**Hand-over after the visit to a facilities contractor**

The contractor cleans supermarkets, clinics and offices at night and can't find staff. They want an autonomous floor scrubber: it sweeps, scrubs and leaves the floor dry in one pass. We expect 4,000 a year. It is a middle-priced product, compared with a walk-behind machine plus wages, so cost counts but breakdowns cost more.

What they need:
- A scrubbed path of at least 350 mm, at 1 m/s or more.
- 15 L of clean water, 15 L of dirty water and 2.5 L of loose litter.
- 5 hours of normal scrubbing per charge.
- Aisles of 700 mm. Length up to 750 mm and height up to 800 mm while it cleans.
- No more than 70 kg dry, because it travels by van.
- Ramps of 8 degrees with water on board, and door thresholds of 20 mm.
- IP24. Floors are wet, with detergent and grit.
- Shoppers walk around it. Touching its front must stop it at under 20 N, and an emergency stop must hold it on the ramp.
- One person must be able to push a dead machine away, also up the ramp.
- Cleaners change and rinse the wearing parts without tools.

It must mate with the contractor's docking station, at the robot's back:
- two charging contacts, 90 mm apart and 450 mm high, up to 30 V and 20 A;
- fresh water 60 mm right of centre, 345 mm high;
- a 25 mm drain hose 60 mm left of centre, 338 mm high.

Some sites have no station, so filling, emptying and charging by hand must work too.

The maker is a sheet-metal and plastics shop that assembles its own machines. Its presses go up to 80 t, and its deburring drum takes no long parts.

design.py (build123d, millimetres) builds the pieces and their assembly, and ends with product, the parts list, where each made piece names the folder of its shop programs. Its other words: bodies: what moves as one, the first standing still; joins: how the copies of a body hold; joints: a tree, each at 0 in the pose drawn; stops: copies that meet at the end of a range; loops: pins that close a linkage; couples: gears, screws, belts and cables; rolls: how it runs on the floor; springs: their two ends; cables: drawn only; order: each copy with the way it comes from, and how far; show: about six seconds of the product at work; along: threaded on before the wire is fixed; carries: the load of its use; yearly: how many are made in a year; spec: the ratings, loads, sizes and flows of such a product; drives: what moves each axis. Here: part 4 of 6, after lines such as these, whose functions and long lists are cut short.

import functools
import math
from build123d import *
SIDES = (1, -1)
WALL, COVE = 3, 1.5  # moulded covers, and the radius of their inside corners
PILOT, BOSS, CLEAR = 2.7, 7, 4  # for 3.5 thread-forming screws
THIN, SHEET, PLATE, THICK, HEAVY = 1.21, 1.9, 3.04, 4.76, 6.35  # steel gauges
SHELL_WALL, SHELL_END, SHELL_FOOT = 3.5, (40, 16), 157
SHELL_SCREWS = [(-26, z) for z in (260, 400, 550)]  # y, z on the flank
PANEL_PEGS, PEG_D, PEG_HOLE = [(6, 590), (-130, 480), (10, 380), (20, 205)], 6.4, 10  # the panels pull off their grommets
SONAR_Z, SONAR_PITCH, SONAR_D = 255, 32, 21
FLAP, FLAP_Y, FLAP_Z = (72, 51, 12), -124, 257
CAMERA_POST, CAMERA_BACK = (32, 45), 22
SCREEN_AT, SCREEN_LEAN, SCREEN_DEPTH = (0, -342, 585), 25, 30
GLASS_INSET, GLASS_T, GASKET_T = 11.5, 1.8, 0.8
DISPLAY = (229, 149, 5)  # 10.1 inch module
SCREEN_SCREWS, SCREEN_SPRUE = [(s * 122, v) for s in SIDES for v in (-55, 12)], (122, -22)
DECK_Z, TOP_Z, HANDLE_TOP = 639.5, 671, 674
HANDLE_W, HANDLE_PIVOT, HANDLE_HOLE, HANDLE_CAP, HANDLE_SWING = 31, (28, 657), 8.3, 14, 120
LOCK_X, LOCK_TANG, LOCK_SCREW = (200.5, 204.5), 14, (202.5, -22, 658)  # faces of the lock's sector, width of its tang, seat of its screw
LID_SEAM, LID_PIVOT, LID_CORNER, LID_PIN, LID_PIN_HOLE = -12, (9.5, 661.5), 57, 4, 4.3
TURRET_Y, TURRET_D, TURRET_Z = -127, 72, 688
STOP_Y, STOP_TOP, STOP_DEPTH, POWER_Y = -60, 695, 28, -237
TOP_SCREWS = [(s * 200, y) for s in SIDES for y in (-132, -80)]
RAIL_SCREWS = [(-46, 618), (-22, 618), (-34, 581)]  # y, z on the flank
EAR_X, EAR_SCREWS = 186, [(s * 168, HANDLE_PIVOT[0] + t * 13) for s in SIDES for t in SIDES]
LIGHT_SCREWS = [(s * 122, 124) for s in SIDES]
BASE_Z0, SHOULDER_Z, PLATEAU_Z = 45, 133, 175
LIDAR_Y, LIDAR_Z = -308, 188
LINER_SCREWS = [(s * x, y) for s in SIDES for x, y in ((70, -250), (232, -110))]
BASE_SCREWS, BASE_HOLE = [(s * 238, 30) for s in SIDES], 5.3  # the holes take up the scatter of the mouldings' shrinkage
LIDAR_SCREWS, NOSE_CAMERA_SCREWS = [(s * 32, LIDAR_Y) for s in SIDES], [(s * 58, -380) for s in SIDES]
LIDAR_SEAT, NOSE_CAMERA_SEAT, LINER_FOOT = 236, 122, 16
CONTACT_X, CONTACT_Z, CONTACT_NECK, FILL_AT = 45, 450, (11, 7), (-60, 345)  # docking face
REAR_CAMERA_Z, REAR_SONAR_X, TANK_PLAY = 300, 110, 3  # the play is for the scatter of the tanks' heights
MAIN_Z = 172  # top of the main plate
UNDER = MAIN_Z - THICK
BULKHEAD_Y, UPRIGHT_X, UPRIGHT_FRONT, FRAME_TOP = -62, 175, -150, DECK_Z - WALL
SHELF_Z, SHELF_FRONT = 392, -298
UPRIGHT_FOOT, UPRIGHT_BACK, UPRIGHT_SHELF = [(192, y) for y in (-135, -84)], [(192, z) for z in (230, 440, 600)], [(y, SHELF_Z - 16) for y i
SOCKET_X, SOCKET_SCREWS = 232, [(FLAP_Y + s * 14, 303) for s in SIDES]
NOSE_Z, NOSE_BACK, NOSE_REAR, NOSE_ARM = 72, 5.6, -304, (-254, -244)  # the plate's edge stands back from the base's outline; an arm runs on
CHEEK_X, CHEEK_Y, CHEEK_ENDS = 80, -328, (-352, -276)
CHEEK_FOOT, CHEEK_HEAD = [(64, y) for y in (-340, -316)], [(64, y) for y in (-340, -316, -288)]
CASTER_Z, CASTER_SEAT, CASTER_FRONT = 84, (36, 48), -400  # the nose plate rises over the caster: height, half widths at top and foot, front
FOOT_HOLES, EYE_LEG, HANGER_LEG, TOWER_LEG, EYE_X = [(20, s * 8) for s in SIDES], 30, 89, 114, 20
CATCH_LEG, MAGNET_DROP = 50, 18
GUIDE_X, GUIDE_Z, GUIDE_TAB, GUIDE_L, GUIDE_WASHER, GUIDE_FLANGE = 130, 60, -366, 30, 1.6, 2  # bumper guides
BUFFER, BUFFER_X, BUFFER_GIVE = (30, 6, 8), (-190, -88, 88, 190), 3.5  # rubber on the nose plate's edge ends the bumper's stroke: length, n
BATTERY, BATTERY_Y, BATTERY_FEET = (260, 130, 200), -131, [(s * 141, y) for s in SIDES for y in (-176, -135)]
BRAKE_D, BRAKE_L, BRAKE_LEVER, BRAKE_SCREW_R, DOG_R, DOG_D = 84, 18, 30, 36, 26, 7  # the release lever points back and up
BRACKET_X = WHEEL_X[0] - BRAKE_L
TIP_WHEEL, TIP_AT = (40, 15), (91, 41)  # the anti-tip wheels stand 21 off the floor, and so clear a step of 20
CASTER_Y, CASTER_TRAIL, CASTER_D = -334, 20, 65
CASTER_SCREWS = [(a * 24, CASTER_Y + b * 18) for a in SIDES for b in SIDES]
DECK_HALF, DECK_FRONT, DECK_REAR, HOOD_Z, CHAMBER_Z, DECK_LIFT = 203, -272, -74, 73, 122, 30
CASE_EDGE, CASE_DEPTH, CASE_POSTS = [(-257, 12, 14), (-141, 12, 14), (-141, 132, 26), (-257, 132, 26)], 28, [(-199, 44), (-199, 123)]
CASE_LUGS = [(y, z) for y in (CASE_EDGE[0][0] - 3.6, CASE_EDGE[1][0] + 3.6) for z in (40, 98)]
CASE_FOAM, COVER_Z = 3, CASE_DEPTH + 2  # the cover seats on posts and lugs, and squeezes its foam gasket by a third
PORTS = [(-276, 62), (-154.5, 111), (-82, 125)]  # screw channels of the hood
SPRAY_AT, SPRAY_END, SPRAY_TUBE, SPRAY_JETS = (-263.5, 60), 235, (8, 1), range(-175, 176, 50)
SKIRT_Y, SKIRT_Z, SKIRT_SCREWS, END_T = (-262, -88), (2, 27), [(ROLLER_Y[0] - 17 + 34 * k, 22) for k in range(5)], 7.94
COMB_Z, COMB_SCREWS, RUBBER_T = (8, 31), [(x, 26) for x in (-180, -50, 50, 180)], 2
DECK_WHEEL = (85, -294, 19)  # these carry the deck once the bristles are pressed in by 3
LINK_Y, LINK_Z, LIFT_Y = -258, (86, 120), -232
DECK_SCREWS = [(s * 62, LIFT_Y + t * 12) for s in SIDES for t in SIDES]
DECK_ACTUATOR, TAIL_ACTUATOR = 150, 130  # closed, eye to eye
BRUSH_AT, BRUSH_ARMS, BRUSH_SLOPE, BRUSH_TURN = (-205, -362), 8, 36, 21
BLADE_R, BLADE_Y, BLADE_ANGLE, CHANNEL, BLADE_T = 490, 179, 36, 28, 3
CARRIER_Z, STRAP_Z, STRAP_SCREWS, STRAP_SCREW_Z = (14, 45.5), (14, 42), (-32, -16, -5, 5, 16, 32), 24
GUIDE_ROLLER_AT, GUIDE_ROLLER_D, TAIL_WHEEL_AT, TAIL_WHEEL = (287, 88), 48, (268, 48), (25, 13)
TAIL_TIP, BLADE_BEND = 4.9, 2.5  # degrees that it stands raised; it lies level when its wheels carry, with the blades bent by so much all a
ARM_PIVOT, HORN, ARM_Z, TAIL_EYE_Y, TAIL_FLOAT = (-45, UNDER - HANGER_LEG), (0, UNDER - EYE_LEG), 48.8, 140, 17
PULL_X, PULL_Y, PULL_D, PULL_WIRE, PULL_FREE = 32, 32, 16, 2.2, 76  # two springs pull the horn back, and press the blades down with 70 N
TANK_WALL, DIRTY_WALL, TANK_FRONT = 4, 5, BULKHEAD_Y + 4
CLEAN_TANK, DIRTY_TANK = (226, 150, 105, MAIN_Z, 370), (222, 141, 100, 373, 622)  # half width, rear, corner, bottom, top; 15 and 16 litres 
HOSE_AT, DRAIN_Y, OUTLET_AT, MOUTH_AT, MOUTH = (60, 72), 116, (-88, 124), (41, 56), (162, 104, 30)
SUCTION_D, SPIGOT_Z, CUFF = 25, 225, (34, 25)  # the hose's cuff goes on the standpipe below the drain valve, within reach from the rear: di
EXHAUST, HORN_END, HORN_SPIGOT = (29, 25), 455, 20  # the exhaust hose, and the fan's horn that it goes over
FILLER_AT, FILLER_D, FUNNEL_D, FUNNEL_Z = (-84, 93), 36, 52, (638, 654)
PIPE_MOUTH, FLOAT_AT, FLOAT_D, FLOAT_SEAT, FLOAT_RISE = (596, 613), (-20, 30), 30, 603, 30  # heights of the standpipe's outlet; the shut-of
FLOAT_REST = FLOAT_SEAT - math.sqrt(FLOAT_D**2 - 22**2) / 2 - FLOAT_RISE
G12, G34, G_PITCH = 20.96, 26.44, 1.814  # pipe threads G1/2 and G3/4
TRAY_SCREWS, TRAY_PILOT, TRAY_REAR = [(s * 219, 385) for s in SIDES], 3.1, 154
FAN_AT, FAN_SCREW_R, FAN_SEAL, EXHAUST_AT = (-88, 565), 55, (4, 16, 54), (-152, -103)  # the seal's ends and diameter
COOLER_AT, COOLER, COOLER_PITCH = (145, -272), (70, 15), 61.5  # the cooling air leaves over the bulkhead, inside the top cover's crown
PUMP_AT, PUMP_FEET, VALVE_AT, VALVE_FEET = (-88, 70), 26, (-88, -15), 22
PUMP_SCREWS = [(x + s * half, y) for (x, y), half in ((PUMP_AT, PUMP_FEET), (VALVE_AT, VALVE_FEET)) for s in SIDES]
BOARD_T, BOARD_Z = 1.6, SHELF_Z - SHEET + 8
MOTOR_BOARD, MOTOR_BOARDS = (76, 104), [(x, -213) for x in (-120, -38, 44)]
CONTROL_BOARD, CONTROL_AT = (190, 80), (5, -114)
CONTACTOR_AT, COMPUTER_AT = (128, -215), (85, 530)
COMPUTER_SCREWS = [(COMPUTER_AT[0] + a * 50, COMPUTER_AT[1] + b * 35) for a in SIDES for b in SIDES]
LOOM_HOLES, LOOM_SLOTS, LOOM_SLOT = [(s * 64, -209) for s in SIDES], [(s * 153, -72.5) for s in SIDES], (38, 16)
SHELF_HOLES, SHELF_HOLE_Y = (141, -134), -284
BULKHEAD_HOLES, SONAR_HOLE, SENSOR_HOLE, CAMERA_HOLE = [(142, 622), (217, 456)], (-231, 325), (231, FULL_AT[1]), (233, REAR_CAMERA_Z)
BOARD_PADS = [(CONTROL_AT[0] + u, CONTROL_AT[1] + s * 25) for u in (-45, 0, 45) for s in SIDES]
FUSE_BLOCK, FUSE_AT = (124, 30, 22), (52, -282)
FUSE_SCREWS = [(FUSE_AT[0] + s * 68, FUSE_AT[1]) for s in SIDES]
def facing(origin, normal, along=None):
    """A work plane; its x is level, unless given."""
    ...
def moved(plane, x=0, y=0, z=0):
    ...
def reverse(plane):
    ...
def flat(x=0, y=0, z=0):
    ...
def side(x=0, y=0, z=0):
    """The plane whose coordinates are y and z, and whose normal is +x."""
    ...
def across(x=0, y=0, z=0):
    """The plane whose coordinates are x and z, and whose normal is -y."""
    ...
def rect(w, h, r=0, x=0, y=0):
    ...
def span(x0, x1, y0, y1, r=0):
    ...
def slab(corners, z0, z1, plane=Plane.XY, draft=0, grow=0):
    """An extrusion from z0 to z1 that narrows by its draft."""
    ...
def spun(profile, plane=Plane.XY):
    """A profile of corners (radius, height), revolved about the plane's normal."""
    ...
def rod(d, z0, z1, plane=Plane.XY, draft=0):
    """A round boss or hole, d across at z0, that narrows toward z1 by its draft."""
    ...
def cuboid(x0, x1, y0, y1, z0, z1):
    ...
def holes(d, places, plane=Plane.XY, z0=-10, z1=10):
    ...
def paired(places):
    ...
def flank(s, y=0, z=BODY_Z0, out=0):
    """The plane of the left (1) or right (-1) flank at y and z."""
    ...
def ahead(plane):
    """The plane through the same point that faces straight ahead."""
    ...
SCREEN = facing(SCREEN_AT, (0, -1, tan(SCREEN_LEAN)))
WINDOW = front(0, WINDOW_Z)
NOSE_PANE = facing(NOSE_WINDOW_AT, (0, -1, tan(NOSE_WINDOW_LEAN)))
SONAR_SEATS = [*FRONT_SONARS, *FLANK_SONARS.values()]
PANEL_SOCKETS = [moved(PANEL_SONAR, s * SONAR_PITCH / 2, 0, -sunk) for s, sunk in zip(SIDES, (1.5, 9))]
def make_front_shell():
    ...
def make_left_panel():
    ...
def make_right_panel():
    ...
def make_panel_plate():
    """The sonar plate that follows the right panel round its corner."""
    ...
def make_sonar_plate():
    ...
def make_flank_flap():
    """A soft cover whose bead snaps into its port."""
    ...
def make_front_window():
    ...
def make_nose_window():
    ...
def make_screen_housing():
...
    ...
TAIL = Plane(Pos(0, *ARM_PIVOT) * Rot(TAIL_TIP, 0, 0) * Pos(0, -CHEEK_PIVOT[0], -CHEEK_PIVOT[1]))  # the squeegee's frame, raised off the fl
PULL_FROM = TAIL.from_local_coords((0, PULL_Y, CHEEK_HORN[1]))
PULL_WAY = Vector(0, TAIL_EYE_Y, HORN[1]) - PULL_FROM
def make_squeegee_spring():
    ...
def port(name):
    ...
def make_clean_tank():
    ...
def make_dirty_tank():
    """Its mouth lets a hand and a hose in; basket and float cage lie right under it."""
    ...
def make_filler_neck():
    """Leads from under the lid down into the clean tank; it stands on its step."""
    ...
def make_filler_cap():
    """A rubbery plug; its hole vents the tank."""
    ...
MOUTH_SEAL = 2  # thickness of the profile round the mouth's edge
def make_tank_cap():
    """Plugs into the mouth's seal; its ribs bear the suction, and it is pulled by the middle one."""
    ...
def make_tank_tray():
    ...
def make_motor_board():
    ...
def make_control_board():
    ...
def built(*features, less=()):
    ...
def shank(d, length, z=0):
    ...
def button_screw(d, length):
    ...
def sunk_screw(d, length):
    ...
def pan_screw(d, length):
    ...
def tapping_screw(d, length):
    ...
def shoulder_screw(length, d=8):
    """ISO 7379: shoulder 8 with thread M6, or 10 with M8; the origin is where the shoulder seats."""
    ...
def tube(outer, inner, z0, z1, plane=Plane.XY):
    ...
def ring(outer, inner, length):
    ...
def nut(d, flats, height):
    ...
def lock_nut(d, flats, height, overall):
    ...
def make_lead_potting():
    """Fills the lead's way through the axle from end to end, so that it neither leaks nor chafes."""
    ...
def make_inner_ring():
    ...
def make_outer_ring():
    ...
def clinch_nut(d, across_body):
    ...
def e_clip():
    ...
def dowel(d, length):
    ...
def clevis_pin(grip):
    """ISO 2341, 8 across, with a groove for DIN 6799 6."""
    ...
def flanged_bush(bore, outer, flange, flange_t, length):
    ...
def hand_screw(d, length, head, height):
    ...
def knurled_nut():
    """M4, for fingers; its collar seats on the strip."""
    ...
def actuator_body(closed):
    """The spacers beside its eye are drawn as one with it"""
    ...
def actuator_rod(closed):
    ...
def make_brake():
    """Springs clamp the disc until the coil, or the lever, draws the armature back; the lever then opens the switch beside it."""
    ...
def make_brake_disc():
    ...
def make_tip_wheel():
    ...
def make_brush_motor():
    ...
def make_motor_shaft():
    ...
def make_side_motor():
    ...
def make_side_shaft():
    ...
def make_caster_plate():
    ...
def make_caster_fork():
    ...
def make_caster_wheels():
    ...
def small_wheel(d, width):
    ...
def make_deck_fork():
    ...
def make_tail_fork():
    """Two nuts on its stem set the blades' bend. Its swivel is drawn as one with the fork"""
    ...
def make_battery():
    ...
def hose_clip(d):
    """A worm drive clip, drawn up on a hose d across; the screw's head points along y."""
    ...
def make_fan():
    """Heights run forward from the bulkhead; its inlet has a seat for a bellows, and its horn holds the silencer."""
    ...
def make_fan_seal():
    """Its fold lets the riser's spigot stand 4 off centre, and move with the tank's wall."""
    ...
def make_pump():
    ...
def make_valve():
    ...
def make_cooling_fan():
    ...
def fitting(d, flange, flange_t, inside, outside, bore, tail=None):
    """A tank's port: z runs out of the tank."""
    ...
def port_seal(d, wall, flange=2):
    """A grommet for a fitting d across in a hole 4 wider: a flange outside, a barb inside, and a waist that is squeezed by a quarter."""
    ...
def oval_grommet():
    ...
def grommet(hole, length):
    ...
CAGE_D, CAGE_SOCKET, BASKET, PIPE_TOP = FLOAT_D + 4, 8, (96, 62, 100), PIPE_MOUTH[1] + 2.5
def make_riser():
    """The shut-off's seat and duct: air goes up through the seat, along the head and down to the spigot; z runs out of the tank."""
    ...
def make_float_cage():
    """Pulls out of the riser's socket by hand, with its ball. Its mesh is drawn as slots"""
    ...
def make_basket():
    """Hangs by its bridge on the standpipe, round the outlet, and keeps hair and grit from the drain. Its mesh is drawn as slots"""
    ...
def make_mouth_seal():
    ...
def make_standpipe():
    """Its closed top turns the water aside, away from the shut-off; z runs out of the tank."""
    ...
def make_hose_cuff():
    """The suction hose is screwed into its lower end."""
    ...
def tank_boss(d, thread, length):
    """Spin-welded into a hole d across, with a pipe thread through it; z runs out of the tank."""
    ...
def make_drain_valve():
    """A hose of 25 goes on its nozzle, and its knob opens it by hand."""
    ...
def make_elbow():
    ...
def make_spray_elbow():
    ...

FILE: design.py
def make_lidar():
    z = LIDAR_SEAT
    return built(spun([(0, LIDAR_Z), (20, LIDAR_Z, 3), (21, LIDAR_Z + 16), (23, LIDAR_Z + 17), (23, z), (0, z)]), slab(rect(76, 46, 5), z, z + 2.5), slab(rect(50, 46, 5), z, z + 24), less=holes(CLEAR, [(x, 0) for x, _ in LIDAR_SCREWS], flat(z=z)))


def make_front_camera():
    x, y = CAMERA_POST
    return built(slab(rect(25, 124, 10), 8, -16), *(slab(rect(x + 6, 12, 3, s * (x + 6) / 2, s * y), 0, -2.5) for s in SIDES), less=holes(CLEAR, [(s * x, s * y) for s in SIDES]))


def make_nose_camera():
    ears = NOSE_CAMERA_SCREWS[0][1]
    return built(slab(rect(84, 20, 9), -4, -22, NOSE_PANE), slab(rect(128, 14, 4, 0, ears + 2), NOSE_CAMERA_SEAT - 2.5, NOSE_CAMERA_SEAT), cuboid(-40, 40, ears, ears + 9, NOSE_CAMERA_SEAT, NOSE_CAMERA_SEAT + 10), less=holes(CLEAR, NOSE_CAMERA_SCREWS, flat(z=NOSE_CAMERA_SEAT), -3, 1))


def make_top_camera():
    return built(slab(rect(50, 26, 4), 0, -2.5), rod(15, 0, 12.5), slab(rect(24, 24, 2), 0, -8), less=holes(CLEAR, [(s * 20, 0) for s in SIDES]))


def make_sonar():
    return built(spun([(0, -2.2), (6.6, -2.2), (6.6, -2.6), (7.4, -2.6), (7.4, -2), (SONAR_D / 2 - 0.03, -2, 1), (SONAR_D / 2 - 0.03, -14), (7, -14), (7, -19), (0, -19)]))


def panel_unit(d, collar, collar_t, depth, *more):
    return built(spun([(0, collar_t), (collar / 2, collar_t, 0.5), (collar / 2, 0), (d / 2, 0), (d / 2, -14), (d / 2 - 1.5, -14), (d / 2 - 1.5, -depth), (0, -depth)]), less=more)


def make_stop_knob():
    top = STOP_TOP - (TOP_Z - 5)
    return built(spun([(0, -6), (5, -6), (5, top - 14), (15, top - 14, 1), (15, top - 6), (14.2, top - 5), (15, top - 4), (15, top - 2.5), (13.5, top, 1.5), (0, top)]))


def make_bumper_sensor():
    """A forked light barrier; the bumper's flag breaks its beam."""
    return built(cuboid(-13, 13, -4, 4, 0, 2.5), cuboid(-6, 6, -16, 4, 1, 6), *(cuboid(s * 4.6, s * 7, -28, -6, 4, 14) for s in SIDES), less=holes(3.3, [(s * 9, 0) for s in SIDES]))


def make_buffer():
    """A length of edge profile; z points out of the plate's edge."""
    length, nose, lips = BUFFER
    return built(cuboid(-length / 2, length / 2, -2.5, PLATE + 2, -lips, nose), less=[cuboid(-length, length, 0.15, PLATE - 0.15, -lips - 1, 0)])


STUDS, STUD_Z, FUSE_LUG = [(s * 10, 0) for s in SIDES], (50, 60), 1.5  # the contactor's first stud is the battery's


def make_contactor():
    return built(slab(rect(20, 70, 6), 0, 3), rod(42, 0, STUD_Z[0]), *holes(8, STUDS, z0=STUD_Z[0], z1=STUD_Z[1]), less=holes(4.5, [(0, s * 29) for s in SIDES]))


def make_stud_fuse():
    """Its lug is bolted on the stud, so that no unfused thin wire is left."""
    return built(rod(16, 0, FUSE_LUG), cuboid(-5, 5, 0, 14, 0, FUSE_LUG), slab(span(-7, 7, 13, 31, 2), 0, 22), less=[rod(8.4, -1, 2)])


def make_dock_plug():
    return built(slab(oval(12, 18), -20, 20), less=holes(DOCK_LEAD, [(0, s * 3) for s in SIDES], z0=-21, z1=21))


def make_fuse_block():
    w, d, h = FUSE_BLOCK
    return built(slab(rect(w + 22, 12, 4), 0, 3), slab(rect(w, d, 3), 0, h - 4), *holes(9, [(18 * k, 0) for k in range(-3, 4)], z0=1, z1=h), less=holes(4.5, [(x - FUSE_AT[0], 0) for x, _ in FUSE_SCREWS]))


def make_computer():
    fins = [cuboid(x - 1, x + 1, -45, 45, 28, 40) for x in range(-54, 55, 9)]
    return built(slab(rect(124, 94, 4), 0, 28), *fins, less=holes(4, [(x - COMPUTER_AT[0], y - COMPUTER_AT[1]) for x, y in COMPUTER_SCREWS], z0=0, z1=9))


def make_contact():
    """Its neck reaches through the cover, so that the nut clamps lug and washers against metal."""
    return built(slab(rect(50, 22, 5), 0, 2), slab(rect(*CONTACT_NECK, 1), 0, -WALL), rod(5, 0, -14))


def make_lug():
    return built(rod(10, 0, 0.8), cuboid(0, 10, -3.5, 3.5, 0, 0.8), rod(6, 9, 18, side(z=3)), less=[rod(5.3, -1, 2)])


# ---------------------------------------------------------------- Where each copy stands

HOME = [Plane.XY]
HORN_AT = TAIL.from_local_coords((0, *CHEEK_HORN))
TAIL_PUSH = HORN_AT - Vector(0, TAIL_EYE_Y, HORN[1])
LIFT_EYES = [(LIFT_Y, MAIN_Z + TOWER_LEG), (LIFT_Y, HOOD_Z + PLATE + EYE_LEG), (TAIL_EYE_Y, HORN[1]), (HORN_AT.Y, HORN_AT.Z)]
CLEVISES = LIFT_EYES[:2] + LIFT_EYES[3:]
LINK_X = CHEEK_X + BUSH_FLANGE + 0.1
LINK_PINS = [(s, y, z + rise) for z in LINK_Z[::-1] for s in SIDES for y, rise in ((CHEEK_Y, DECK_LIFT / 2), (LINK_Y, 0))]
SKIRT_X = (DECK_HALF + END_T, -DECK_HALF - COVER_Z - SHEET)
CAMERA = ahead(WINDOW).offset(-CAMERA_BACK)
SOCKETS = [facing((s * SOCKET_X, FLAP_Y, FLAP_Z), (s, 0, 0)) for s in SIDES]
BULKHEAD_FACE = across(0, BULKHEAD_Y - SHEET)
SENSOR_Z = NOSE_Z + PLATE
LOCKS = [side(x, *HANDLE_PIVOT) for x in (0, -sum(LOCK_X))]
PULLS = [facing(PULL_FROM + Vector(s * PULL_X, 0, 0) + PULL_WAY.normalized() * 4, PULL_WAY) for s in SIDES]
PULLEYS, END_FACE = ROLLERS + GEARS, -2 * DECK_HALF
LUGS = [facing(plane.offset(-WALL).origin, -plane.z_dir) for plane in CONTACTS]
MOTOR_LEAD, PLUG_D, PLUG_L, DECK_LEAD = 6, 9.8, 45, (-62, -205)
DOCK_LEAD, DOCK_PLUG_AT, REAR_LEAD, REAR_PLUG_AT = 4.5, (224, 20, BULKHEAD_HOLES[1][1]), 3.5, (CAMERA_HOLE[0] + 3, 40, REAR_CAMERA_Z)  # both plugs lie behind the left panel
CONTACTOR = flat(*CONTACTOR_AT, SHELF_Z)


def on(plane, places, z=0):
    return [moved(plane, x, y, z) for x, y in places]


def under(plane, places, z=0):
    return [reverse(place) for place in on(plane, places, z)]


def turned(s, x=0, y=0, z=0):
    """Upright, and turned half round on the right side."""
    return facing((x, y, z), (0, 0, 1), (s, 0, 0))


def outward(s, x, y, z):
    return facing((s * x, y, z), (s, 0, 0))


def lifted(planes, z):
    return [plane.offset(z) for plane in planes]


def tipped(planes):
    return [Plane(TAIL.location * plane.location) for plane in planes]


def inward(x, places):
    """On faces at x and -x that look toward the middle."""
    return [reverse(outward(s, x, *at)) for s in SIDES for at in places]


# Clinch nuts by thread and by the piece that they are pressed into; hardened ones in stainless sheet
CLINCHED = {
    4: {
        "Nose plate-1": on(flat(z=NOSE_Z + PLATE), GUARD_SCREWS),
        "Bulkhead-1": under(across(0, BULKHEAD_Y), paired(UPRIGHT_BACK)) + [reverse(flank(s, *at, -SHELL_WALL - SHEET)) for s in SIDES for at in SHELL_SCREWS],
        "Left upright-1": under(flat(z=FRAME_TOP - PLATE - SHEET), TOP_SCREWS[:2]) + inward(UPRIGHT_X, SOCKET_SCREWS)[:2],
        "Right upright-1": under(flat(z=FRAME_TOP - PLATE - SHEET), TOP_SCREWS[2:]) + inward(UPRIGHT_X, SOCKET_SCREWS)[2:],
        "Shelf-1": inward(UPRIGHT_X - SHEET, UPRIGHT_SHELF) + under(flat(z=SHELF_Z - SHEET), SWITCH_SCREWS),
    },
    5: {
        **{f"{name}-{k}": on(foot, FOOT_HOLES, PLATE) for name, planes in (("Eye bracket", DECK_EYES + TAIL_EYES), ("Hatch catch", CATCHES), ("Lift tower", TOWERS)) for k, foot in enumerate(planes, 1)},
        **{f"{hand} top rail-1": under(flat(z=FRAME_TOP - PLATE), [at for at in EAR_SCREWS if at[0] * s > 0]) + [reverse(flank(s, *at, LIP_FACE - PLATE)) for at in RAIL_SCREWS] for hand, s in zip(("Left", "Right"), SIDES)},
        "Deck bracket-1": on(flat(z=HOOD_Z + PLATE), DECK_SCREWS),
    },
}

PLACES = {
    "Main plate": HOME,
    "Left wheel bracket": HOME,
    "Right wheel bracket": HOME,
    "Eye bracket": DECK_EYES + TAIL_EYES,
    "Hanger": HANGERS,
    "Hatch catch": CATCHES,
    "Lift tower": TOWERS,
    "Left nose cheek": HOME,
    "Right nose cheek": HOME,
    "Nose plate": HOME,
    "Bumper guard": HOME,
    "Bulkhead": HOME,
    "Left upright": HOME,
    "Right upright": HOME,
    "Left top rail": HOME,
    "Right top rail": HOME,
    "Shelf": HOME,
    "Socket bracket": [turned(s, 0, FLAP_Y) for s in SIDES],
    "Pivot ear": [turned(s, 0, HANDLE_PIVOT[0]) for s in SIDES],
    "Clinch nut M4": [p for planes in CLINCHED[4].values() for p in planes],
    "Clinch nut M5": [p for planes in CLINCHED[5].values() for p in planes],
    "Plate screw": on(flat(z=MAIN_Z), SUNK_SCREWS),
    "Tower screw": under(flat(z=UNDER), feet(TOWERS)),
    "Nose screw": under(flat(z=NOSE_Z), paired(CHEEK_FOOT)),
    "Guard screw": under(flat(z=GUARD_Z), GUARD_SCREWS),
    "Guard post": on(flat(z=GUARD_Z + PLATE), GUARD_SCREWS),
    "Buffer": BUFFERS,
    "Upright screw": on(flat(z=MAIN_Z + SHEET), paired(UPRIGHT_FOOT)),
    "Bulkhead screw": on(BULKHEAD_FACE, paired(UPRIGHT_BACK), SHEET),
    "Rail screw": [flank(s, *at, -SHELL_WALL) for s in SIDES for at in RAIL_SCREWS],
    "Shelf screw": [outward(s, UPRIGHT_X + SHEET, *at) for s in SIDES for at in UPRIGHT_SHELF],
    "Socket screw": [outward(s, UPRIGHT_X + 2 * SHEET, *at) for s in SIDES for at in SOCKET_SCREWS],
    "Axle": WHEELS,
    "Wheel shell": WHEELS,
    "Wheel cover": WHEELS,
    "Tyre": WHEELS,
    "Stator": WHEELS,
    "Magnet ring": WHEELS,
    "Hub bearing inner": [w.offset(z) for w in WHEELS for z in HUB_BEARINGS],
    "Hub bearing outer": [w.offset(z) for w in WHEELS for z in HUB_BEARINGS],
    "Hub seal": lifted(WHEELS, 4),
    "Axle sleeve": lifted(WHEELS, -BRAKE_L),
    "Wheel screw": [p for w in WHEELS for p in on(w, WHEEL_SCREW_PLACES, RIM[1] + 1.6)],
    "Axle nut": [reverse(w.offset(-BRAKE_L - HEAVY)) for w in WHEELS],
    "Brake": BRAKES,
    "Brake disc": WHEELS,
    "Brake screw": [p for brake in BRAKES for p in under(brake, BRAKE_HOLES, -BRAKE_L - HEAVY)],
    "Motor plug": [reverse(w.offset(AXLE[0][1] - 6)) for w in WHEELS] + [flat(*DECK_LEAD, MAIN_Z + 12)],
    "Lead potting": WHEELS,
    "Tip wheel": inward(BRACKET_X - HEAVY - 0.5, [TIP_AT]),
    "Tip screw": inward(BRACKET_X - HEAVY, [TIP_AT]),
    "Caster plate": [flat(0, CASTER_Y)],
    "Caster fork": [flat(0, CASTER_Y)],
    "Caster wheels": [side(0, CASTER_Y + CASTER_TRAIL, CASTER_D / 2)],
    "Caster screw": on(flat(z=CASTER_Z + PLATE), CASTER_SCREWS),
    "Caster nut": under(flat(z=CASTER_Z - 3), CASTER_SCREWS),
    "Deck hood": HOME,
    "Deck bracket": HOME,
    "Deck link": [facing((s * LINK_X, CHEEK_Y, z + DECK_LIFT / 2), (s, 0, 0), (0, LINK_Y - CHEEK_Y, -DECK_LIFT / 2)) for z in LINK_Z[::-1] for s in SIDES],
    "Pivot bush": [reverse(outward(s, LINK_X, y, z)) for s, y, z in LINK_PINS] + on(TAIL, SWING_PINS, ARM_Z + PLATE),
    "Pivot screw": [outward(s, CHEEK_X, y, z) for s, y, z in LINK_PINS] + on(TAIL, SWING_PINS, CARRIER_Z[1] + PLATE),
    "Pivot nut": [reverse(outward(s, CHEEK_X - PLATE, y, z)) for s, y, z in LINK_PINS[1::2]] + under(TAIL, SWING_PINS, CARRIER_Z[1]),
    "Cheek nut": [reverse(outward(s, CHEEK_X - THICK, y, z)) for s, y, z in LINK_PINS[::2]],
    "Hood screw": under(flat(z=HOOD_Z - WALL), DECK_SCREWS),
    "Eye screw": under(flat(z=HOOD_Z - WALL), feet(DECK_EYES)),
    "Belt case": [CASE],
    "Case cover": [CASE.offset(COVER_Z)],
    "Case gasket": [CASE.offset(COVER_Z - CASE_FOAM)],
    "Case screw": on(CASE, in_case(PORTS), 4),
    "Cover screw": on(CASE, in_case(CASE_POSTS + CASE_LUGS), COVER_Z + SHEET),
    "Brush motor": GEARS[:1],
    "Motor shaft": GEARS[:1],
    "Motor screw": on(CASE, in_case(MOTOR_SCREWS), 4),
    "Roller shaft": SHAFTS,
    "Driving pin": [Plane(p.from_local_coords((-10, 0, DOG_Z)), p.y_dir, p.x_dir) for p in ROLLERS],
    "Pulley pin": [Plane(p.from_local_coords((-CROSS_PIN[1] / 2, 0, CROSS_Z)), p.y_dir, p.x_dir) for p in PULLEYS],
    "Deck bearing inner": [p.offset(z) for p in SHAFTS for z in CASE_BEARINGS],
    "Deck bearing outer": [p.offset(z) for p in SHAFTS for z in CASE_BEARINGS],
    "Shaft seal": lifted(SHAFTS, CASE_SEAL[0]),
    "End bearing inner": lifted(ROLLERS, END_FACE + END_FLANGE - BEARING_W),
    "End bearing outer": lifted(ROLLERS, END_FACE),
    "Bearing cap": lifted(ROLLERS, END_FACE - END_T),
    "Gear pulley": GEARS,
    "Roller pulley": ROLLERS,
    "Belt washer": lifted(GEARS, FLANGE_Z),
    "Pulley clip": lifted(PULLEYS, HUB[1] + 0.15),
    "Belt": [facing(r.offset(BELT_Z[0]).origin, r.z_dir, g.origin - r.origin) for r, g in zip(ROLLERS, GEARS)],
    "Roller": ROLLERS,
    "End plate": [side(DECK_HALF)],
    "Thumb screw": on(side(DECK_HALF + END_T), PORTS[:2]),
    "Litter bin": HOME,
    "Spray bar": [flat(0, *SPRAY_AT)],
    "Spray elbow": [moved(CASE, -SPRAY_AT[0], SPRAY_AT[1], SPRAY_END - DECK_HALF)],
    "Spray seal": on(CASE, in_case([SPRAY_AT])),
    "Spray plug": [side(DECK_HALF + END_T - 8, *SPRAY_AT)],
    "Skirt": [side(SKIRT_X[0]), side(SKIRT_X[1] - RUBBER_T)],
    "Skirt strip": [side(SKIRT_X[0] + RUBBER_T), side(SKIRT_X[1] - RUBBER_T - THIN)],
    "Skirt screw": on(side(SKIRT_X[0] + RUBBER_T + THIN), SKIRT_SCREWS),
    "Skirt stud": under(CASE, in_case(SKIRT_SCREWS), COVER_Z),
    "Skirt nut": on(CASE, in_case(SKIRT_SCREWS), COVER_Z + SHEET + RUBBER_T + THIN),
    "Comb": [across(0, DECK_FRONT)],
    "Comb strip": [across(0, DECK_FRONT - RUBBER_T)],
    "Comb screw": on(across(0, DECK_FRONT), COMB_SCREWS, RUBBER_T + THIN),
    "Deck fork": [flat(s * DECK_WHEEL[0]) for s in SIDES],
    "Deck wheel": [side(s * DECK_WHEEL[0], *DECK_WHEEL[1:]) for s in SIDES],
    "Fork screw": on(across(0, DECK_FRONT), DECK_WHEEL_SCREWS, 2),
    "Deck actuator": [facing((0, *LIFT_EYES[0]), (0, 0, -1))],
    "Deck rod": [facing((0, *LIFT_EYES[1]), (0, 0, -1))],
    "Tail actuator": [facing((0, *LIFT_EYES[2]), TAIL_PUSH)],
    "Tail rod": [facing(HORN_AT, TAIL_PUSH)],
    "Clevis pin": on(side(PIN_GRIP / 2), CLEVISES),
    "Arm pin": [side(ARM_GRIP / 2, *ARM_PIVOT)],
    "Spring pin": [side(0, *LIFT_EYES[2])],
    "Pin clip": on(side(-PIN_GRIP / 2 - 0.95), CLEVISES) + [side(-ARM_GRIP / 2 - 0.95, *ARM_PIVOT)] + [outward(s, CLIP_GROOVE[1] + 0.05, *LIFT_EYES[2]) for s in SIDES],
    "Side motor": [flat(*BRUSH_AT, NOSE_Z + PLATE)],
    "Side shaft": [BRUSH],
    "Side motor screw": under(flat(z=NOSE_Z), BRUSH_SCREWS),
    "Brush hub": [BRUSH],
    "Tuft": [tuft_place(k, BRUSH) for k in range(BRUSH_ARMS)],
    "Hub screw": [reverse(BRUSH.offset(HUB_Z[0]))],
    "Squeegee arm": [TAIL],
    "Arm cheek": tipped([side(EYE_X), side(-EYE_X - PLATE)]),
    "Spring post": tipped(outward(s, EYE_X + PLATE, PULL_Y, CHEEK_HORN[1]) for s in SIDES),
    "Post nut": tipped(inward(EYE_X, [(PULL_Y, CHEEK_HORN[1])])),
    "Squeegee spring": PULLS,
    "Squeegee yoke": [TAIL.offset(CARRIER_Z[1])],
    "Squeegee carrier": [TAIL],
    "Rear blade": [TAIL],
    "Front blade": [TAIL],
    "Tip seal": tipped(tip_seal_place(s) for s in SIDES),
    "Rear strap": [TAIL],
    "Front strap": [TAIL],
    "Strap screw": tipped(strap_places(1, BLADE_T + STRAP_T)),
    "Strap spacer": tipped(strap_places(1, -(CHANNEL + SPACER_L) / 2)),
    "Strap nut": tipped(strap_places(-1, BLADE_T + STRAP_T)),
    "Knob insert": on(TAIL, KNOBS, CARRIER_Z[1]),
    "Star knob": on(TAIL, KNOBS, CARRIER_Z[1] + PLATE),
    "Guide roller": on(TAIL, paired([GUIDE_ROLLER_AT]), CARRIER_Z[1] + 1.2),
    "Roller washer": on(TAIL, paired([GUIDE_ROLLER_AT]), CARRIER_Z[1] + 18),
    "Roller screw": on(TAIL, paired([GUIDE_ROLLER_AT]), CARRIER_Z[1] + 19),
    "Tail fork": on(TAIL, paired([TAIL_WHEEL_AT])),
    "Tail wheel": tipped(side(*at, BLADE_BEND + TAIL_WHEEL[0] / 2) for at in paired([TAIL_WHEEL_AT])),
    "Tail nut": on(TAIL, paired([TAIL_WHEEL_AT]), CARRIER_Z[1]),
    "Setting nut": under(TAIL, paired([TAIL_WHEEL_AT]), CARRIER_Z[1] - WALL),
    "Hose elbow": [moved(TAIL, 0, BLADE_Y, CARRIER_Z[1])],
    "Clean tank": HOME,
    "Dirty tank": HOME,
    "Tank tray": HOME,
    "Tank cap": [flat(*MOUTH_AT, DIRTY_TANK[4] + MOUTH_SEAL)],
    "Mouth seal": [flat(*MOUTH_AT, DIRTY_TANK[4])],
    "Filler neck": [flat(*FILLER_AT)],
    "Filler cap": [flat(*FILLER_AT, FUNNEL_Z[1])],
    "Tray screw": on(BULKHEAD_FACE, TRAY_SCREWS),
    "Outlet boss": [port("outlet")],
    "Drain boss": [port("drain")],
    "Strainer": [port("outlet").offset(3)],
    "Fill coupling": [FILL],
    "Fill nut": [reverse(FILL.offset(-WALL))],
    "Standpipe": [port("standpipe")],
    "Basket": [flat(*HOSE_AT, PIPE_TOP)],
    "Hose cuff": [flat(*HOSE_AT, SPIGOT_Z)],
    "Cuff clip": [flat(*HOSE_AT, SPIGOT_Z + 14)],
    "Riser": [port("fan")],
    "Float cage": [flat(*FLOAT_AT)],
    "Float ball": [flat(*FLOAT_AT, FLOAT_REST)],
    "Riser nut": [port("fan")],
    "Drain valve": [flat(HOSE_AT[0], DRAIN_Y, CLEAN_TANK[4])],
    "Level switch": [port("level").offset(2)],
    "Full sensor": [port("full").offset(2)],
    "Empty sensor": [port("empty").offset(2)],
    "Fill seal": [port("dock")],
    "Filler seal": [port("filler")],
    "Riser seal": [port("fan").offset(-DIRTY_WALL - 2.2)],
    "Level seal": [port("level")],
    "Sensor seal": [port("full"), port("empty")],
    "Small grommet": on(flat(z=SHELF_Z), [(x, SHELF_HOLE_Y) for x in SHELF_HOLES]),
    "Bulkhead grommet": on(BULKHEAD_FACE, BULKHEAD_HOLES),
    "Sensor grommet": on(BULKHEAD_FACE, [SONAR_HOLE, SENSOR_HOLE, CAMERA_HOLE]),
    "Exhaust grommet": [flat(*EXHAUST_AT, z) for z in (MAIN_Z, SHELF_Z)],
    "Hose grommet": under(flat(z=UNDER), [HOSE_AT]),
    "Loom grommet": under(flat(z=UNDER), LOOM_HOLES),
    "Oval grommet": under(flat(z=UNDER), LOOM_SLOTS),
    "Fan": [moved(BULKHEAD_FACE, *FAN_AT)],
    "Fan seal": [moved(BULKHEAD_FACE, *FAN_AT)],
    "Exhaust hose": [flat(*EXHAUST_AT, UNDER - 6)],
    "Exhaust clip": [facing((*EXHAUST_AT, HORN_END + 12), (0, 0, 1), (0, -1, 0))],
    "Fan screw": under(across(0, BULKHEAD_Y), FAN_SCREWS + COMPUTER_SCREWS),
    "Cooling fan": [flat(*COOLER_AT, CEILING)],
    "Cooling screw": under(flat(*COOLER_AT, CEILING - WALL), COOLER_SCREWS),

    "Pump": [facing((*PUMP_AT, UNDER), (0, 0, -1))],
    "Water valve": [facing((*VALVE_AT, UNDER), (0, 0, -1))],
    "Pump screw": under(flat(z=UNDER - 4), PUMP_SCREWS),
    "Battery": [flat(0, BATTERY_Y, MAIN_Z)],
    "Battery screw": on(flat(z=MAIN_Z + 4), BATTERY_FEET),
    "Motor board": on(flat(z=BOARD_Z), MOTOR_BOARDS),
    "Control board": [flat(*CONTROL_AT, BOARD_Z)],
    "Board post": on(flat(z=SHELF_Z - SHEET), BOARD_POSTS),
    "Board pad": on(flat(z=SHELF_Z), BOARD_PADS),
    "Board screw": on(flat(z=BOARD_Z + BOARD_T), BOARD_POSTS),
    "Contactor": [CONTACTOR],
    "Stud fuse": on(CONTACTOR, STUDS[:1], STUD_Z[0]),
    "Stud nut": [moved(CONTACTOR, *at, STUD_Z[0] + lug) for at, lug in zip(STUDS, (FUSE_LUG, 0))],
    "Fuse block": [flat(*FUSE_AT, SHELF_Z)],
    "Contactor screw": on(flat(z=SHELF_Z + 3), SWITCH_SCREWS),
    "Computer": [moved(BULKHEAD_FACE, *COMPUTER_AT)],
    "Lidar": [flat(0, LIDAR_Y)],
    "Lidar screw": on(flat(z=LIDAR_SEAT + 2.5), LIDAR_SCREWS),
    "Front camera": [CAMERA],
    "Front camera screw": under(CAMERA, [(s * CAMERA_POST[0], s * CAMERA_POST[1]) for s in SIDES], -2.5),
    "Nose camera": HOME,
    "Nose camera screw": under(flat(z=NOSE_CAMERA_SEAT - 2.5), NOSE_CAMERA_SCREWS),
    "Top camera": [flat(0, TURRET_Y, TURRET_Z - 14)],
    "Top camera screw": under(flat(0, TURRET_Y, TURRET_Z - 16.5), [(s * 20, 0) for s in SIDES]),
    "Rear camera": [REAR_CAMERA],
    "Rear camera nut": [reverse(REAR_CAMERA.offset(-WALL))],
    "Sonar": [moved(p, s * SONAR_PITCH / 2) for p in SONAR_SEATS for s in SIDES] + lifted(PANEL_SOCKETS, -1) + REAR_SONARS,
    "Display": [SCREEN.offset(-GLASS_T)],
    "Screen gasket": [SCREEN.offset(-GLASS_T - GASKET_T)],
    "Screen glass": [SCREEN],
    "Stop switch": [flat(0, STOP_Y, TOP_Z - 5)],
    "Stop knob": [flat(0, STOP_Y, TOP_Z - 5)],
    "Stop nut": [reverse(flat(0, STOP_Y, TOP_Z - 8))],
    "Power button": [flat(0, POWER_Y, TOP_Z)],
    "Key switch": SOCKETS[:1],
    "Charging socket": SOCKETS[1:],
    "Panel nut": [reverse(p.offset(-SHEET)) for p in SOCKETS] + [reverse(flat(0, POWER_Y, TOP_Z - WALL))],
    "Contact": CONTACTS,
    "Contact washer": LUGS,
    "Contact lug": lifted(LUGS, 1.2),
    "Lock washer": lifted(LUGS, 2),
    "Contact nut": lifted(LUGS, 3.2),
    "Dock plug": [across(*DOCK_PLUG_AT)],
    "Rear plug": [across(*REAR_PLUG_AT)],
    "LED strip": [flat(0, 130, FRAME_TOP - 2.5)],
    "Bumper sensor": [flat(s * GUIDE_X, SENSOR_SCREWS[0][1], SENSOR_Z) for s in SIDES],
    "Sensor screw": on(flat(z=SENSOR_Z + 2.5), SENSOR_SCREWS),
    "Base cover": HOME,
    "Slot liner": HOME,
    "Front shell": HOME,
    "Left panel": HOME,
    "Right panel": HOME,
    "Panel plate": HOME,
    "Rear cover": HOME,
    "Sonar plate": SONAR_SEATS,
    "Flank flap": [flank(s, FLAP_Y, FLAP_Z) for s in SIDES],
    "Front window": [WINDOW.offset(-3)],
    "Nose window": [NOSE_PANE],
    "Turret window": [flat(0, TURRET_Y, TURRET_Z - 1)],
    "Screen housing": HOME,
    "Top cover": HOME,
    "Rim tape": HOME,
    "Collar tape": HOME,
    "Tank lid": HOME,
    "Handle": HOME,
    "Status light": HOME,
    "Bumper": HOME,
    "Brush hatch": [HATCH],
    "Hatch magnet": on(HATCH, [(x, -MAGNET_DROP) for x in CATCH_PLACES], -CATCH_DEPTH),
    "Liner screw": on(flat(z=PLATEAU_Z + WALL), LINER_SCREWS),
    "Base screw": on(flat(z=PLATEAU_Z), BASE_SCREWS),
    "Shell screw": [flank(s, *at) for s in SIDES for at in SHELL_SCREWS],
    "Panel grommet": [flank(s, *at) for s in SIDES for at in PANEL_PEGS],
    "Rear screw": lifted(REAR_SEATS, 2.5),
    "Screen screw": under(SCREEN, SCREEN_SCREWS, -SCREEN_DEPTH - SHELL_WALL),
    "Top screw": on(flat(z=DECK_Z), TOP_SCREWS),
    "Ear screw": on(flat(z=DECK_Z + THICK), EAR_SCREWS),
    "Light screw": on(flat(z=DECK_Z), LIGHT_SCREWS),
    "Handle screw": [outward(s, EAR_X, *HANDLE_PIVOT) for s in SIDES],
    "Handle nut": inward(EAR_X - THICK, [HANDLE_PIVOT]),
    "Handle cap": [outward(s, top_half(HANDLE_PIVOT[0]) - 1.2, *HANDLE_PIVOT) for s in SIDES],
    "Handle lock": LOCKS,
    "Lock sector": LOCKS,
    "Lock screw": under(flat(z=LOCK_SCREW[2] - 2.5), paired([LOCK_SCREW[:2]])),
    "Lid pin": [outward(s, EAR_X - 4, *LID_PIVOT) for s in SIDES],
    "Friction washer": [outward(s, EAR_X, *LID_PIVOT) for s in SIDES],
    "Guide screw": GUIDES,
    "Guide washer": lifted(GUIDES, GUIDE_L - GUIDE_WASHER),
    "Guide nut": [facing(p.offset(-WALL).origin, (0, -1, 0), (0, 0, 1)) for p in SLEEVES],
    "Guide sleeve": SLEEVES,
    "Guide bush": GUIDES,
    "Bumper spring": GUIDES,
}


def placed(name, piece):
    return [plane.location * piece for plane in PLACES[name]]


if __name__ == "__main__":
    assembly = Compound(children=[
        Location() * make_main_plate(),  # Main plate-1
        Location() * make_left_wheel_bracket(),  # Left wheel bracket-1
        Location() * make_right_wheel_bracket(),  # Right wheel bracket-1
        *placed("Eye bracket", make_eye_bracket()),  # Eye bracket
        *placed("Hanger", make_hanger()),  # Hanger
        *placed("Hatch catch", make_hatch_catch()),  # Hatch catch
        *placed("Lift tower", make_lift_tower()),  # Lift tower
        Location() * make_left_nose_cheek(),  # Left nose cheek-1
        Location() * make_right_nose_cheek(),  # Right nose cheek-1
        Location() * make_nose_plate(),  # Nose plate-1
        Location() * make_bumper_guard(),  # Bumper guard-1
        Location() * make_bulkhead(),  # Bulkhead-1
        Location() * make_left_upright(),  # Left upright-1
        Location() * make_right_upright(),  # Right upright-1
        Location() * make_left_top_rail(),  # Left top rail-1
        Location() * make_right_top_rail(),  # Right top rail-1
        Location() * make_shelf(),  # Shelf-1
        *placed("Socket bracket", make_socket_bracket()),  # Socket bracket
        *placed("Pivot ear", make_pivot_ear()),  # Pivot ear
        *placed("Clinch nut M4", clinch_nut(4, 7.9)),  # Clinch nut M4
        *placed("Clinch nut M5", clinch_nut(5, 8.7)),  # Clinch nut M5
        *placed("Plate screw", sunk_screw(5, 10)),  # Plate screw
        *placed("Tower screw", button_screw(5, 10)),  # Tower screw
        *placed("Nose screw", button_screw(5, 8)),  # Nose screw
        *placed("Guard screw", button_screw(4, 40)),  # Guard screw
        *placed("Guard post", ring(8, 4.3, NOSE_Z - GUARD_Z - PLATE)),  # Guard post
        *placed("Buffer", make_buffer()),  # Buffer
        *placed("Upright screw", button_screw(5, 8)),  # Upright screw
        *placed("Bulkhead screw", button_screw(4, 6)),  # Bulkhead screw
        *placed("Rail screw", button_screw(5, 8)),  # Rail screw
        *placed("Shelf screw", button_screw(4, 6)),  # Shelf screw
        *placed("Socket screw", button_screw(4, 6)),  # Socket screw
        *placed("Axle", make_axle()),  # Axle
        *placed("Wheel shell", make_wheel_shell()),  # Wheel shell
        *placed("Wheel cover", make_wheel_cover()),  # Wheel cover
        *placed("Tyre", make_tyre()),  # Tyre
        *placed("Stator", make_stator()),  # Stator
        *placed("Magnet ring", make_magnet_ring()),  # Magnet ring
        *placed("Hub bearing inner", ring(20.4, 15, 9)),  # Hub bearing inner
        *placed("Hub bearing outer", ring(32, 21, 9)),  # Hub bearing outer
        *placed("Hub seal", ring(SEAL_D + 0.25, 19.6, 4)),  # Hub seal
        *placed("Axle sleeve", ring(20, 15.05, BRAKE_L + HUB_BEARINGS[0])),  # Axle sleeve
        *placed("Wheel screw", pan_screw(3, 8)),  # Wheel screw
        *placed("Axle nut", lock_nut(12, 18, 10.8, 14.4)),  # Axle nut
        *placed("Brake", make_brake()),  # Brake
        *placed("Brake disc", make_brake_disc()),  # Brake disc
        *placed("Brake screw", button_screw(4, 12)),  # Brake screw
        *placed("Motor plug", ring(PLUG_D, MOTOR_LEAD, PLUG_L)),  # Motor plug
        *placed("Lead potting", make_lead_potting()),  # Lead potting
        *placed("Tip wheel", make_tip_wheel()),  # Tip wheel
        *placed("Tip screw", shoulder_screw(TIP_WHEEL[1] + 1, 10)),  # Tip screw
        *placed("Caster plate", make_caster_plate()),  # Caster plate
        *placed("Caster fork", make_caster_fork()),  # Caster fork
        *placed("Caster wheels", make_caster_wheels()),  # Caster wheels
        *placed("Caster screw", button_screw(5, 12)),  # Caster screw
        *placed("Caster nut", nut(5, 8, 4.7)),  # Caster nut
        Location() * make_deck_hood(),  # Deck hood-1
        Location() * make_deck_bracket(),  # Deck bracket-1
        *placed("Deck link", make_deck_link()),  # Deck link
        *placed("Pivot bush", flanged_bush(8.05, 10, 15, BUSH_FLANGE, PLATE)),  # Pivot bush
        *placed("Pivot screw", shoulder_screw(SHOULDER)),  # Pivot screw
        *placed("Pivot nut", lock_nut(6, 10, 5.2, 7)),  # Pivot nut
        *placed("Cheek nut", nut(6, 10, 5.2)),  # Cheek nut
        *placed("Hood screw", button_screw(5, 8)),  # Hood screw
        *placed("Eye screw", button_screw(5, 12)),  # Eye screw
        *placed("Belt case", make_belt_case()),  # Belt case
        *placed("Case cover", make_case_cover()),  # Case cover
        *placed("Case gasket", make_case_gasket()),  # Case gasket
        *placed("Case screw", button_screw(4, 12)),  # Case screw
        *placed("Cover screw", tapping_screw(3.5, 13)),  # Cover screw
        *placed("Brush motor", make_brush_motor()),  # Brush motor
        *placed("Motor shaft", make_motor_shaft()),  # Motor shaft
        *placed("Motor screw", button_screw(4, 10)),  # Motor screw
        *placed("Roller shaft", make_roller_shaft()),  # Roller shaft
        *placed("Driving pin", dowel(3, 20)),  # Driving pin
        *placed("Pulley pin", dowel(*CROSS_PIN)),  # Pulley pin
        *placed("Deck bearing inner", make_inner_ring()),  # Deck bearing inner
        *placed("Deck bearing outer", make_outer_ring()),  # Deck bearing outer
        *placed("Shaft seal", ring(22.25, 11.6, CASE_SEAL[1] - CASE_SEAL[0])),  # Shaft seal
        *placed("End bearing inner", ring(12.5, 8, BEARING_W)),  # End bearing inner
        *placed("End bearing outer", built(tube(22, 13, END_FLANGE - BEARING_W, 0), tube(25, 13, 0, END_FLANGE))),  # End bearing outer
        *placed("Bearing cap", dowel(22.4, 2)),  # Bearing cap
        *placed("Gear pulley", make_gear_pulley()),  # Gear pulley
        *placed("Roller pulley", make_roller_pulley()),  # Roller pulley
        *placed("Belt washer", ring(20, 8.4, HUB[1] - FLANGE_Z)),  # Belt washer
        *placed("Pulley clip", e_clip()),  # Pulley clip
        *placed("Belt", make_belt()),  # Belt
        *placed("Roller", make_roller()),  # Roller
        *placed("End plate", make_end_plate()),  # End plate
        *placed("Thumb screw", hand_screw(4, 16, 14, 8)),  # Thumb screw
        Location() * make_litter_bin(),  # Litter bin-1
        *placed("Spray bar", make_spray_bar()),  # Spray bar
        *placed("Spray elbow", make_spray_elbow()),  # Spray elbow
        *placed("Spray seal", ring(11.6, 7.6, 4)),  # Spray seal
        *placed("Spray plug", dowel(6.5, 8)),  # Spray plug
        *placed("Skirt", make_skirt()),  # Skirt
        *placed("Skirt strip", make_skirt_strip()),  # Skirt strip
        *placed("Skirt screw", hand_screw(4, 8, 12, 6)),  # Skirt screw
        *placed("Skirt stud", built(spun([*shank(4, 12), (2.9, 0), (2.9, 0.2), (0, 0.2)]))),  # Skirt stud
        *placed("Skirt nut", knurled_nut()),  # Skirt nut
        *placed("Comb", make_comb()),  # Comb
        *placed("Comb strip", make_comb_strip()),  # Comb strip
        *placed("Comb screw", button_screw(4, 8)),  # Comb screw
        *placed("Deck fork", make_deck_fork()),  # Deck fork
        *placed("Deck wheel", small_wheel(32, 17.6)),  # Deck wheel
        *placed("Fork screw", button_screw(4, 8)),  # Fork screw
        *placed("Deck actuator", actuator_body(DECK_ACTUATOR)),  # Deck actuator
        *placed("Deck rod", actuator_rod(DECK_ACTUATOR)),  # Deck rod
        *placed("Tail actuator", actuator_body(TAIL_ACTUATOR)),  # Tail actuator
        *placed("Tail rod", actuator_rod(TAIL_ACTUATOR)),  # Tail rod
        *placed("Clevis pin", clevis_pin(PIN_GRIP)),  # Clevis pin
        *placed("Arm pin", clevis_pin(ARM_GRIP)),  # Arm pin
        *placed("Spring pin", make_spring_pin()),  # Spring pin
        *placed("Pin clip", e_clip()),  # Pin clip
        *placed("Side motor", make_side_motor()),  # Side motor
        *placed("Side shaft", make_side_shaft()),  # Side shaft
        *placed("Side motor screw", pan_screw(3, 8)),  # Side motor screw
        *placed("Brush hub", make_brush_hub()),  # Brush hub
        *placed("Tuft", make_tuft()),  # Tuft
        *placed("Hub screw", button_screw(4, 10)),  # Hub screw
        *placed("Squeegee arm", make_squeegee_arm()),  # Squeegee arm
        *placed("Arm cheek", make_arm_cheek()),  # Arm cheek
        *placed("Spring post", shoulder_screw(20)),  # Spring post
        *placed("Post nut", lock_nut(6, 10, 5.2, 7)),  # Post nut
        *placed("Squeegee spring", make_squeegee_spring()),  # Squeegee spring
        *placed("Squeegee yoke", make_squeegee_yoke()),  # Squeegee yoke
        *placed("Squeegee carrier", make_squeegee_carrier()),  # Squeegee carrier
        *placed("Rear blade", make_rear_blade()),  # Rear blade
        *placed("Front blade", make_front_blade()),  # Front blade
        *placed("Tip seal", make_tip_seal()),  # Tip seal
        *placed("Rear strap", make_rear_strap()),  # Rear strap
        *placed("Front strap", make_front_strap()),  # Front strap
        *placed("Strap screw", hand_screw(4, 40, 12, 6)),  # Strap screw
        *placed("Strap spacer", ring(8, 4.3, SPACER_L)),  # Strap spacer
        *placed("Strap nut", knurled_nut()),  # Strap nut
        *placed("Knob insert", built(tube(7, 6, -10, 0))),  # Knob insert
        *placed("Star knob", hand_screw(6, 12, 30, 20)),  # Star knob
        *placed("Guide roller", make_guide_roller()),  # Guide roller
        *placed("Roller washer", ring(14, 4.3, 1)),  # Roller washer
        *placed("Roller screw", tapping_screw(4.2, 16)),  # Roller screw
        *placed("Tail fork", make_tail_fork()),  # Tail fork
        *placed("Tail wheel", small_wheel(*TAIL_WHEEL)),  # Tail wheel
        *placed("Tail nut", lock_nut(6, 10, 5.2, 7)),  # Tail nut
        *placed("Setting nut", nut(6, 10, 3.2)),  # Setting nut
        *placed("Hose elbow", make_elbow()),  # Hose elbow
        Location() * make_clean_tank(),  # Clean tank-1
        Location() * make_dirty_tank(),  # Dirty tank-1
        Location() * make_tank_tray(),  # Tank tray-1
        *placed("Tank cap", make_tank_cap()),  # Tank cap
        *placed("Mouth seal", make_mouth_seal()),  # Mouth seal
        *placed("Filler neck", make_filler_neck()),  # Filler neck
        *placed("Filler cap", make_filler_cap()),  # Filler cap
        *placed("Tray screw", tapping_screw(4.2, 16)),  # Tray screw
        *placed("Outlet boss", tank_boss(25, G12, 6)),  # Outlet boss
        *placed("Drain boss", tank_boss(32, G34, DIRTY_WALL + 1)),  # Drain boss
        *placed("Strainer", fitting(G12, 26, 6, 17, 19, 6, 9)),  # Strainer
        *placed("Fill coupling", fitting(20, 28, 3, FILL.origin.Y - CLEAN_TANK[1] + 8, 8, 9, 16)),  # Fill coupling
        *placed("Fill nut", nut(20, 24, 3)),  # Fill nut
        *placed("Standpipe", make_standpipe()),  # Standpipe
        *placed("Basket", make_basket()),  # Basket
        *placed("Hose cuff", make_hose_cuff()),  # Hose cuff
        *placed("Cuff clip", hose_clip(CUFF[0])),  # Cuff clip
        *placed("Riser", make_riser()),  # Riser
        *placed("Float cage", make_float_cage()),  # Float cage
        *placed("Float ball", built(Solid.make_sphere(FLOAT_D / 2))),  # Float ball
        *placed("Riser nut", nut(36, 42, 4)),  # Riser nut
        *placed("Drain valve", make_drain_valve()),  # Drain valve
        *placed("Level switch", fitting(12, 18, 3, 38, 8, 2, 8)),  # Level switch
        *placed("Full sensor", fitting(12, 18, 3, 14, 8, 2, 10)),  # Full sensor
        *placed("Empty sensor", fitting(12, 18, 3, 14, 8, 2, 10)),  # Empty sensor
        *placed("Fill seal", port_seal(20, TANK_WALL)),  # Fill seal
        *placed("Filler seal", port_seal(FILLER_D, TANK_WALL)),  # Filler seal
        *placed("Riser seal", ring(46, 36, 2.4)),  # Riser seal
        *placed("Level seal", port_seal(12, DIRTY_WALL)),  # Level seal
        *placed("Sensor seal", port_seal(12, TANK_WALL)),  # Sensor seal
        *placed("Small grommet", grommet(16, 3)),  # Small grommet
        *placed("Bulkhead grommet", grommet(16, 3)),  # Bulkhead grommet
        *placed("Sensor grommet", grommet(6.5, 3)),  # Sensor grommet
        *placed("Exhaust grommet", flanged_bush(EXHAUST[0], EXHAUST[0] + 2.5, EXHAUST[0] + 6, 1.5, 5)),  # Exhaust grommet
        *placed("Hose grommet", grommet(38, 5)),  # Hose grommet
        *placed("Loom grommet", grommet(22, 5)),  # Loom grommet
        *placed("Oval grommet", oval_grommet()),  # Oval grommet
        *placed("Fan", make_fan()),  # Fan
        *placed("Fan seal", make_fan_seal()),  # Fan seal
        *placed("Exhaust hose", ring(*EXHAUST, HORN_END + HORN_SPIGOT - UNDER + 6)),  # Exhaust hose
        *placed("Exhaust clip", hose_clip(EXHAUST[0])),  # Exhaust clip
        *placed("Fan screw", button_screw(4, 8)),  # Fan screw
        *placed("Cooling fan", make_cooling_fan()),  # Cooling fan
        *placed("Cooling screw", button_screw(4, 10)),  # Cooling screw
        *placed("Pump", make_pump()),  # Pump
        *placed("Water valve", make_valve()),  # Water valve
        *placed("Pump screw", button_screw(5, 8)),  # Pump screw
        *placed("Battery", make_battery()),  # Battery
        *placed("Battery screw", button_screw(5, 10)),  # Battery screw
        *placed("Motor board", make_motor_board()),  # Motor board
        *placed("Control board", make_control_board()),  # Control board
        *placed("Board post", ring(4.2, 3, 8)),  # Board post
        *placed("Board pad", dowel(8, BOARD_Z - SHELF_Z)),  # Board pad
        *placed("Board screw", pan_screw(3, 6)),  # Board screw
        *placed("Contactor", make_contactor()),  # Contactor
        *placed("Stud fuse", make_stud_fuse()),  # Stud fuse
        *placed("Stud nut", nut(8, 13, 6.8)),  # Stud nut
        *placed("Fuse block", make_fuse_block()),  # Fuse block
        *placed("Contactor screw", button_screw(4, 8)),  # Contactor screw
        *placed("Computer", make_computer()),  # Computer
        *placed("Lidar", make_lidar()),  # Lidar
        *placed("Lidar screw", tapping_screw(3.5, 9.5)),  # Lidar screw
        *placed("Front camera", make_front_camera()),  # Front camera
        *placed("Front camera screw", tapping_screw(3.5, 9.5)),  # Front camera screw
        Location() * make_nose_camera(),  # Nose camera-1
        *placed("Nose camera screw", tapping_screw(3.5, 9.5)),  # Nose camera screw
        *placed("Top camera", make_top_camera()),  # Top camera
        *placed("Top camera screw", tapping_screw(3.5, 9.5)),  # Top camera screw
        *placed("Rear camera", panel_unit(22, 30, 9, 18, rod(16, 8, 10))),  # Rear camera
        *placed("Rear camera nut", nut(22, 27, 4)),  # Rear camera nut
        *placed("Sonar", make_sonar()),  # Sonar
        *placed("Display", built(slab(rect(*DISPLAY[:2], 1), 0, -DISPLAY[2]))),  # Display
        *placed("Screen gasket", make_screen_gasket()),  # Screen gasket
        *placed("Screen glass", make_screen_glass()),  # Screen glass
        *placed("Stop switch", panel_unit(22, 28, 9, STOP_DEPTH, rod(10.1, 10, -12))),  # Stop switch
        *placed("Stop knob", make_stop_knob()),  # Stop knob
        *placed("Stop nut", nut(22, 27, 4)),  # Stop nut
        *placed("Power button", panel_unit(19, 22, 1, 26, tube(17, 15.5, 0.5, 2))),  # Power button
        *placed("Key switch", panel_unit(19, 23, 4, 30, cuboid(-1, 1, -4, 4, -8, 5))),  # Key switch
        *placed("Charging socket", panel_unit(19, 24, 6, 26, rod(14, 7, -6))),  # Charging socket
        *placed("Panel nut", nut(19, 22, 3)),  # Panel nut
        *placed("Contact", make_contact()),  # Contact
        *placed("Contact washer", ring(15, 5.3, 1.2)),  # Contact washer
        *placed("Contact lug", make_lug()),  # Contact lug
        *placed("Lock washer", ring(9.2, 5.1, 1.2)),  # Lock washer
        *placed("Contact nut", nut(5, 8, 4.7)),  # Contact nut
        *placed("Dock plug", make_dock_plug()),  # Dock plug
        *placed("Rear plug", ring(PLUG_D, REAR_LEAD, PLUG_L)),  # Rear plug
        *placed("LED strip", built(cuboid(-100, 100, -4, 4, -2, 0))),  # LED strip
        *placed("Bumper sensor", make_bumper_sensor()),  # Bumper sensor
        *placed("Sensor screw", pan_screw(3, 6)),  # Sensor screw
        Location() * make_base_cover(),  # Base cover-1
        Location() * make_slot_liner(),  # Slot liner-1
        Location() * make_front_shell(),  # Front shell-1
        Location() * make_left_panel(),  # Left panel-1
        Location() * make_right_panel(),  # Right panel-1
        Location() * make_panel_plate(),  # Panel plate-1
        Location() * make_rear_cover(),  # Rear cover-1
        *placed("Sonar plate", make_sonar_plate()),  # Sonar plate
        *placed("Flank flap", make_flank_flap()),  # Flank flap
        *placed("Front window", make_front_window()),  # Front window
        *placed("Nose window", make_nose_window()),  # Nose window
        *placed("Turret window", make_turret_window()),  # Turret window
        Location() * make_screen_housing(),  # Screen housing-1
        Location() * make_top_cover(),  # Top cover-1
        Location() * make_rim_tape(),  # Rim tape-1
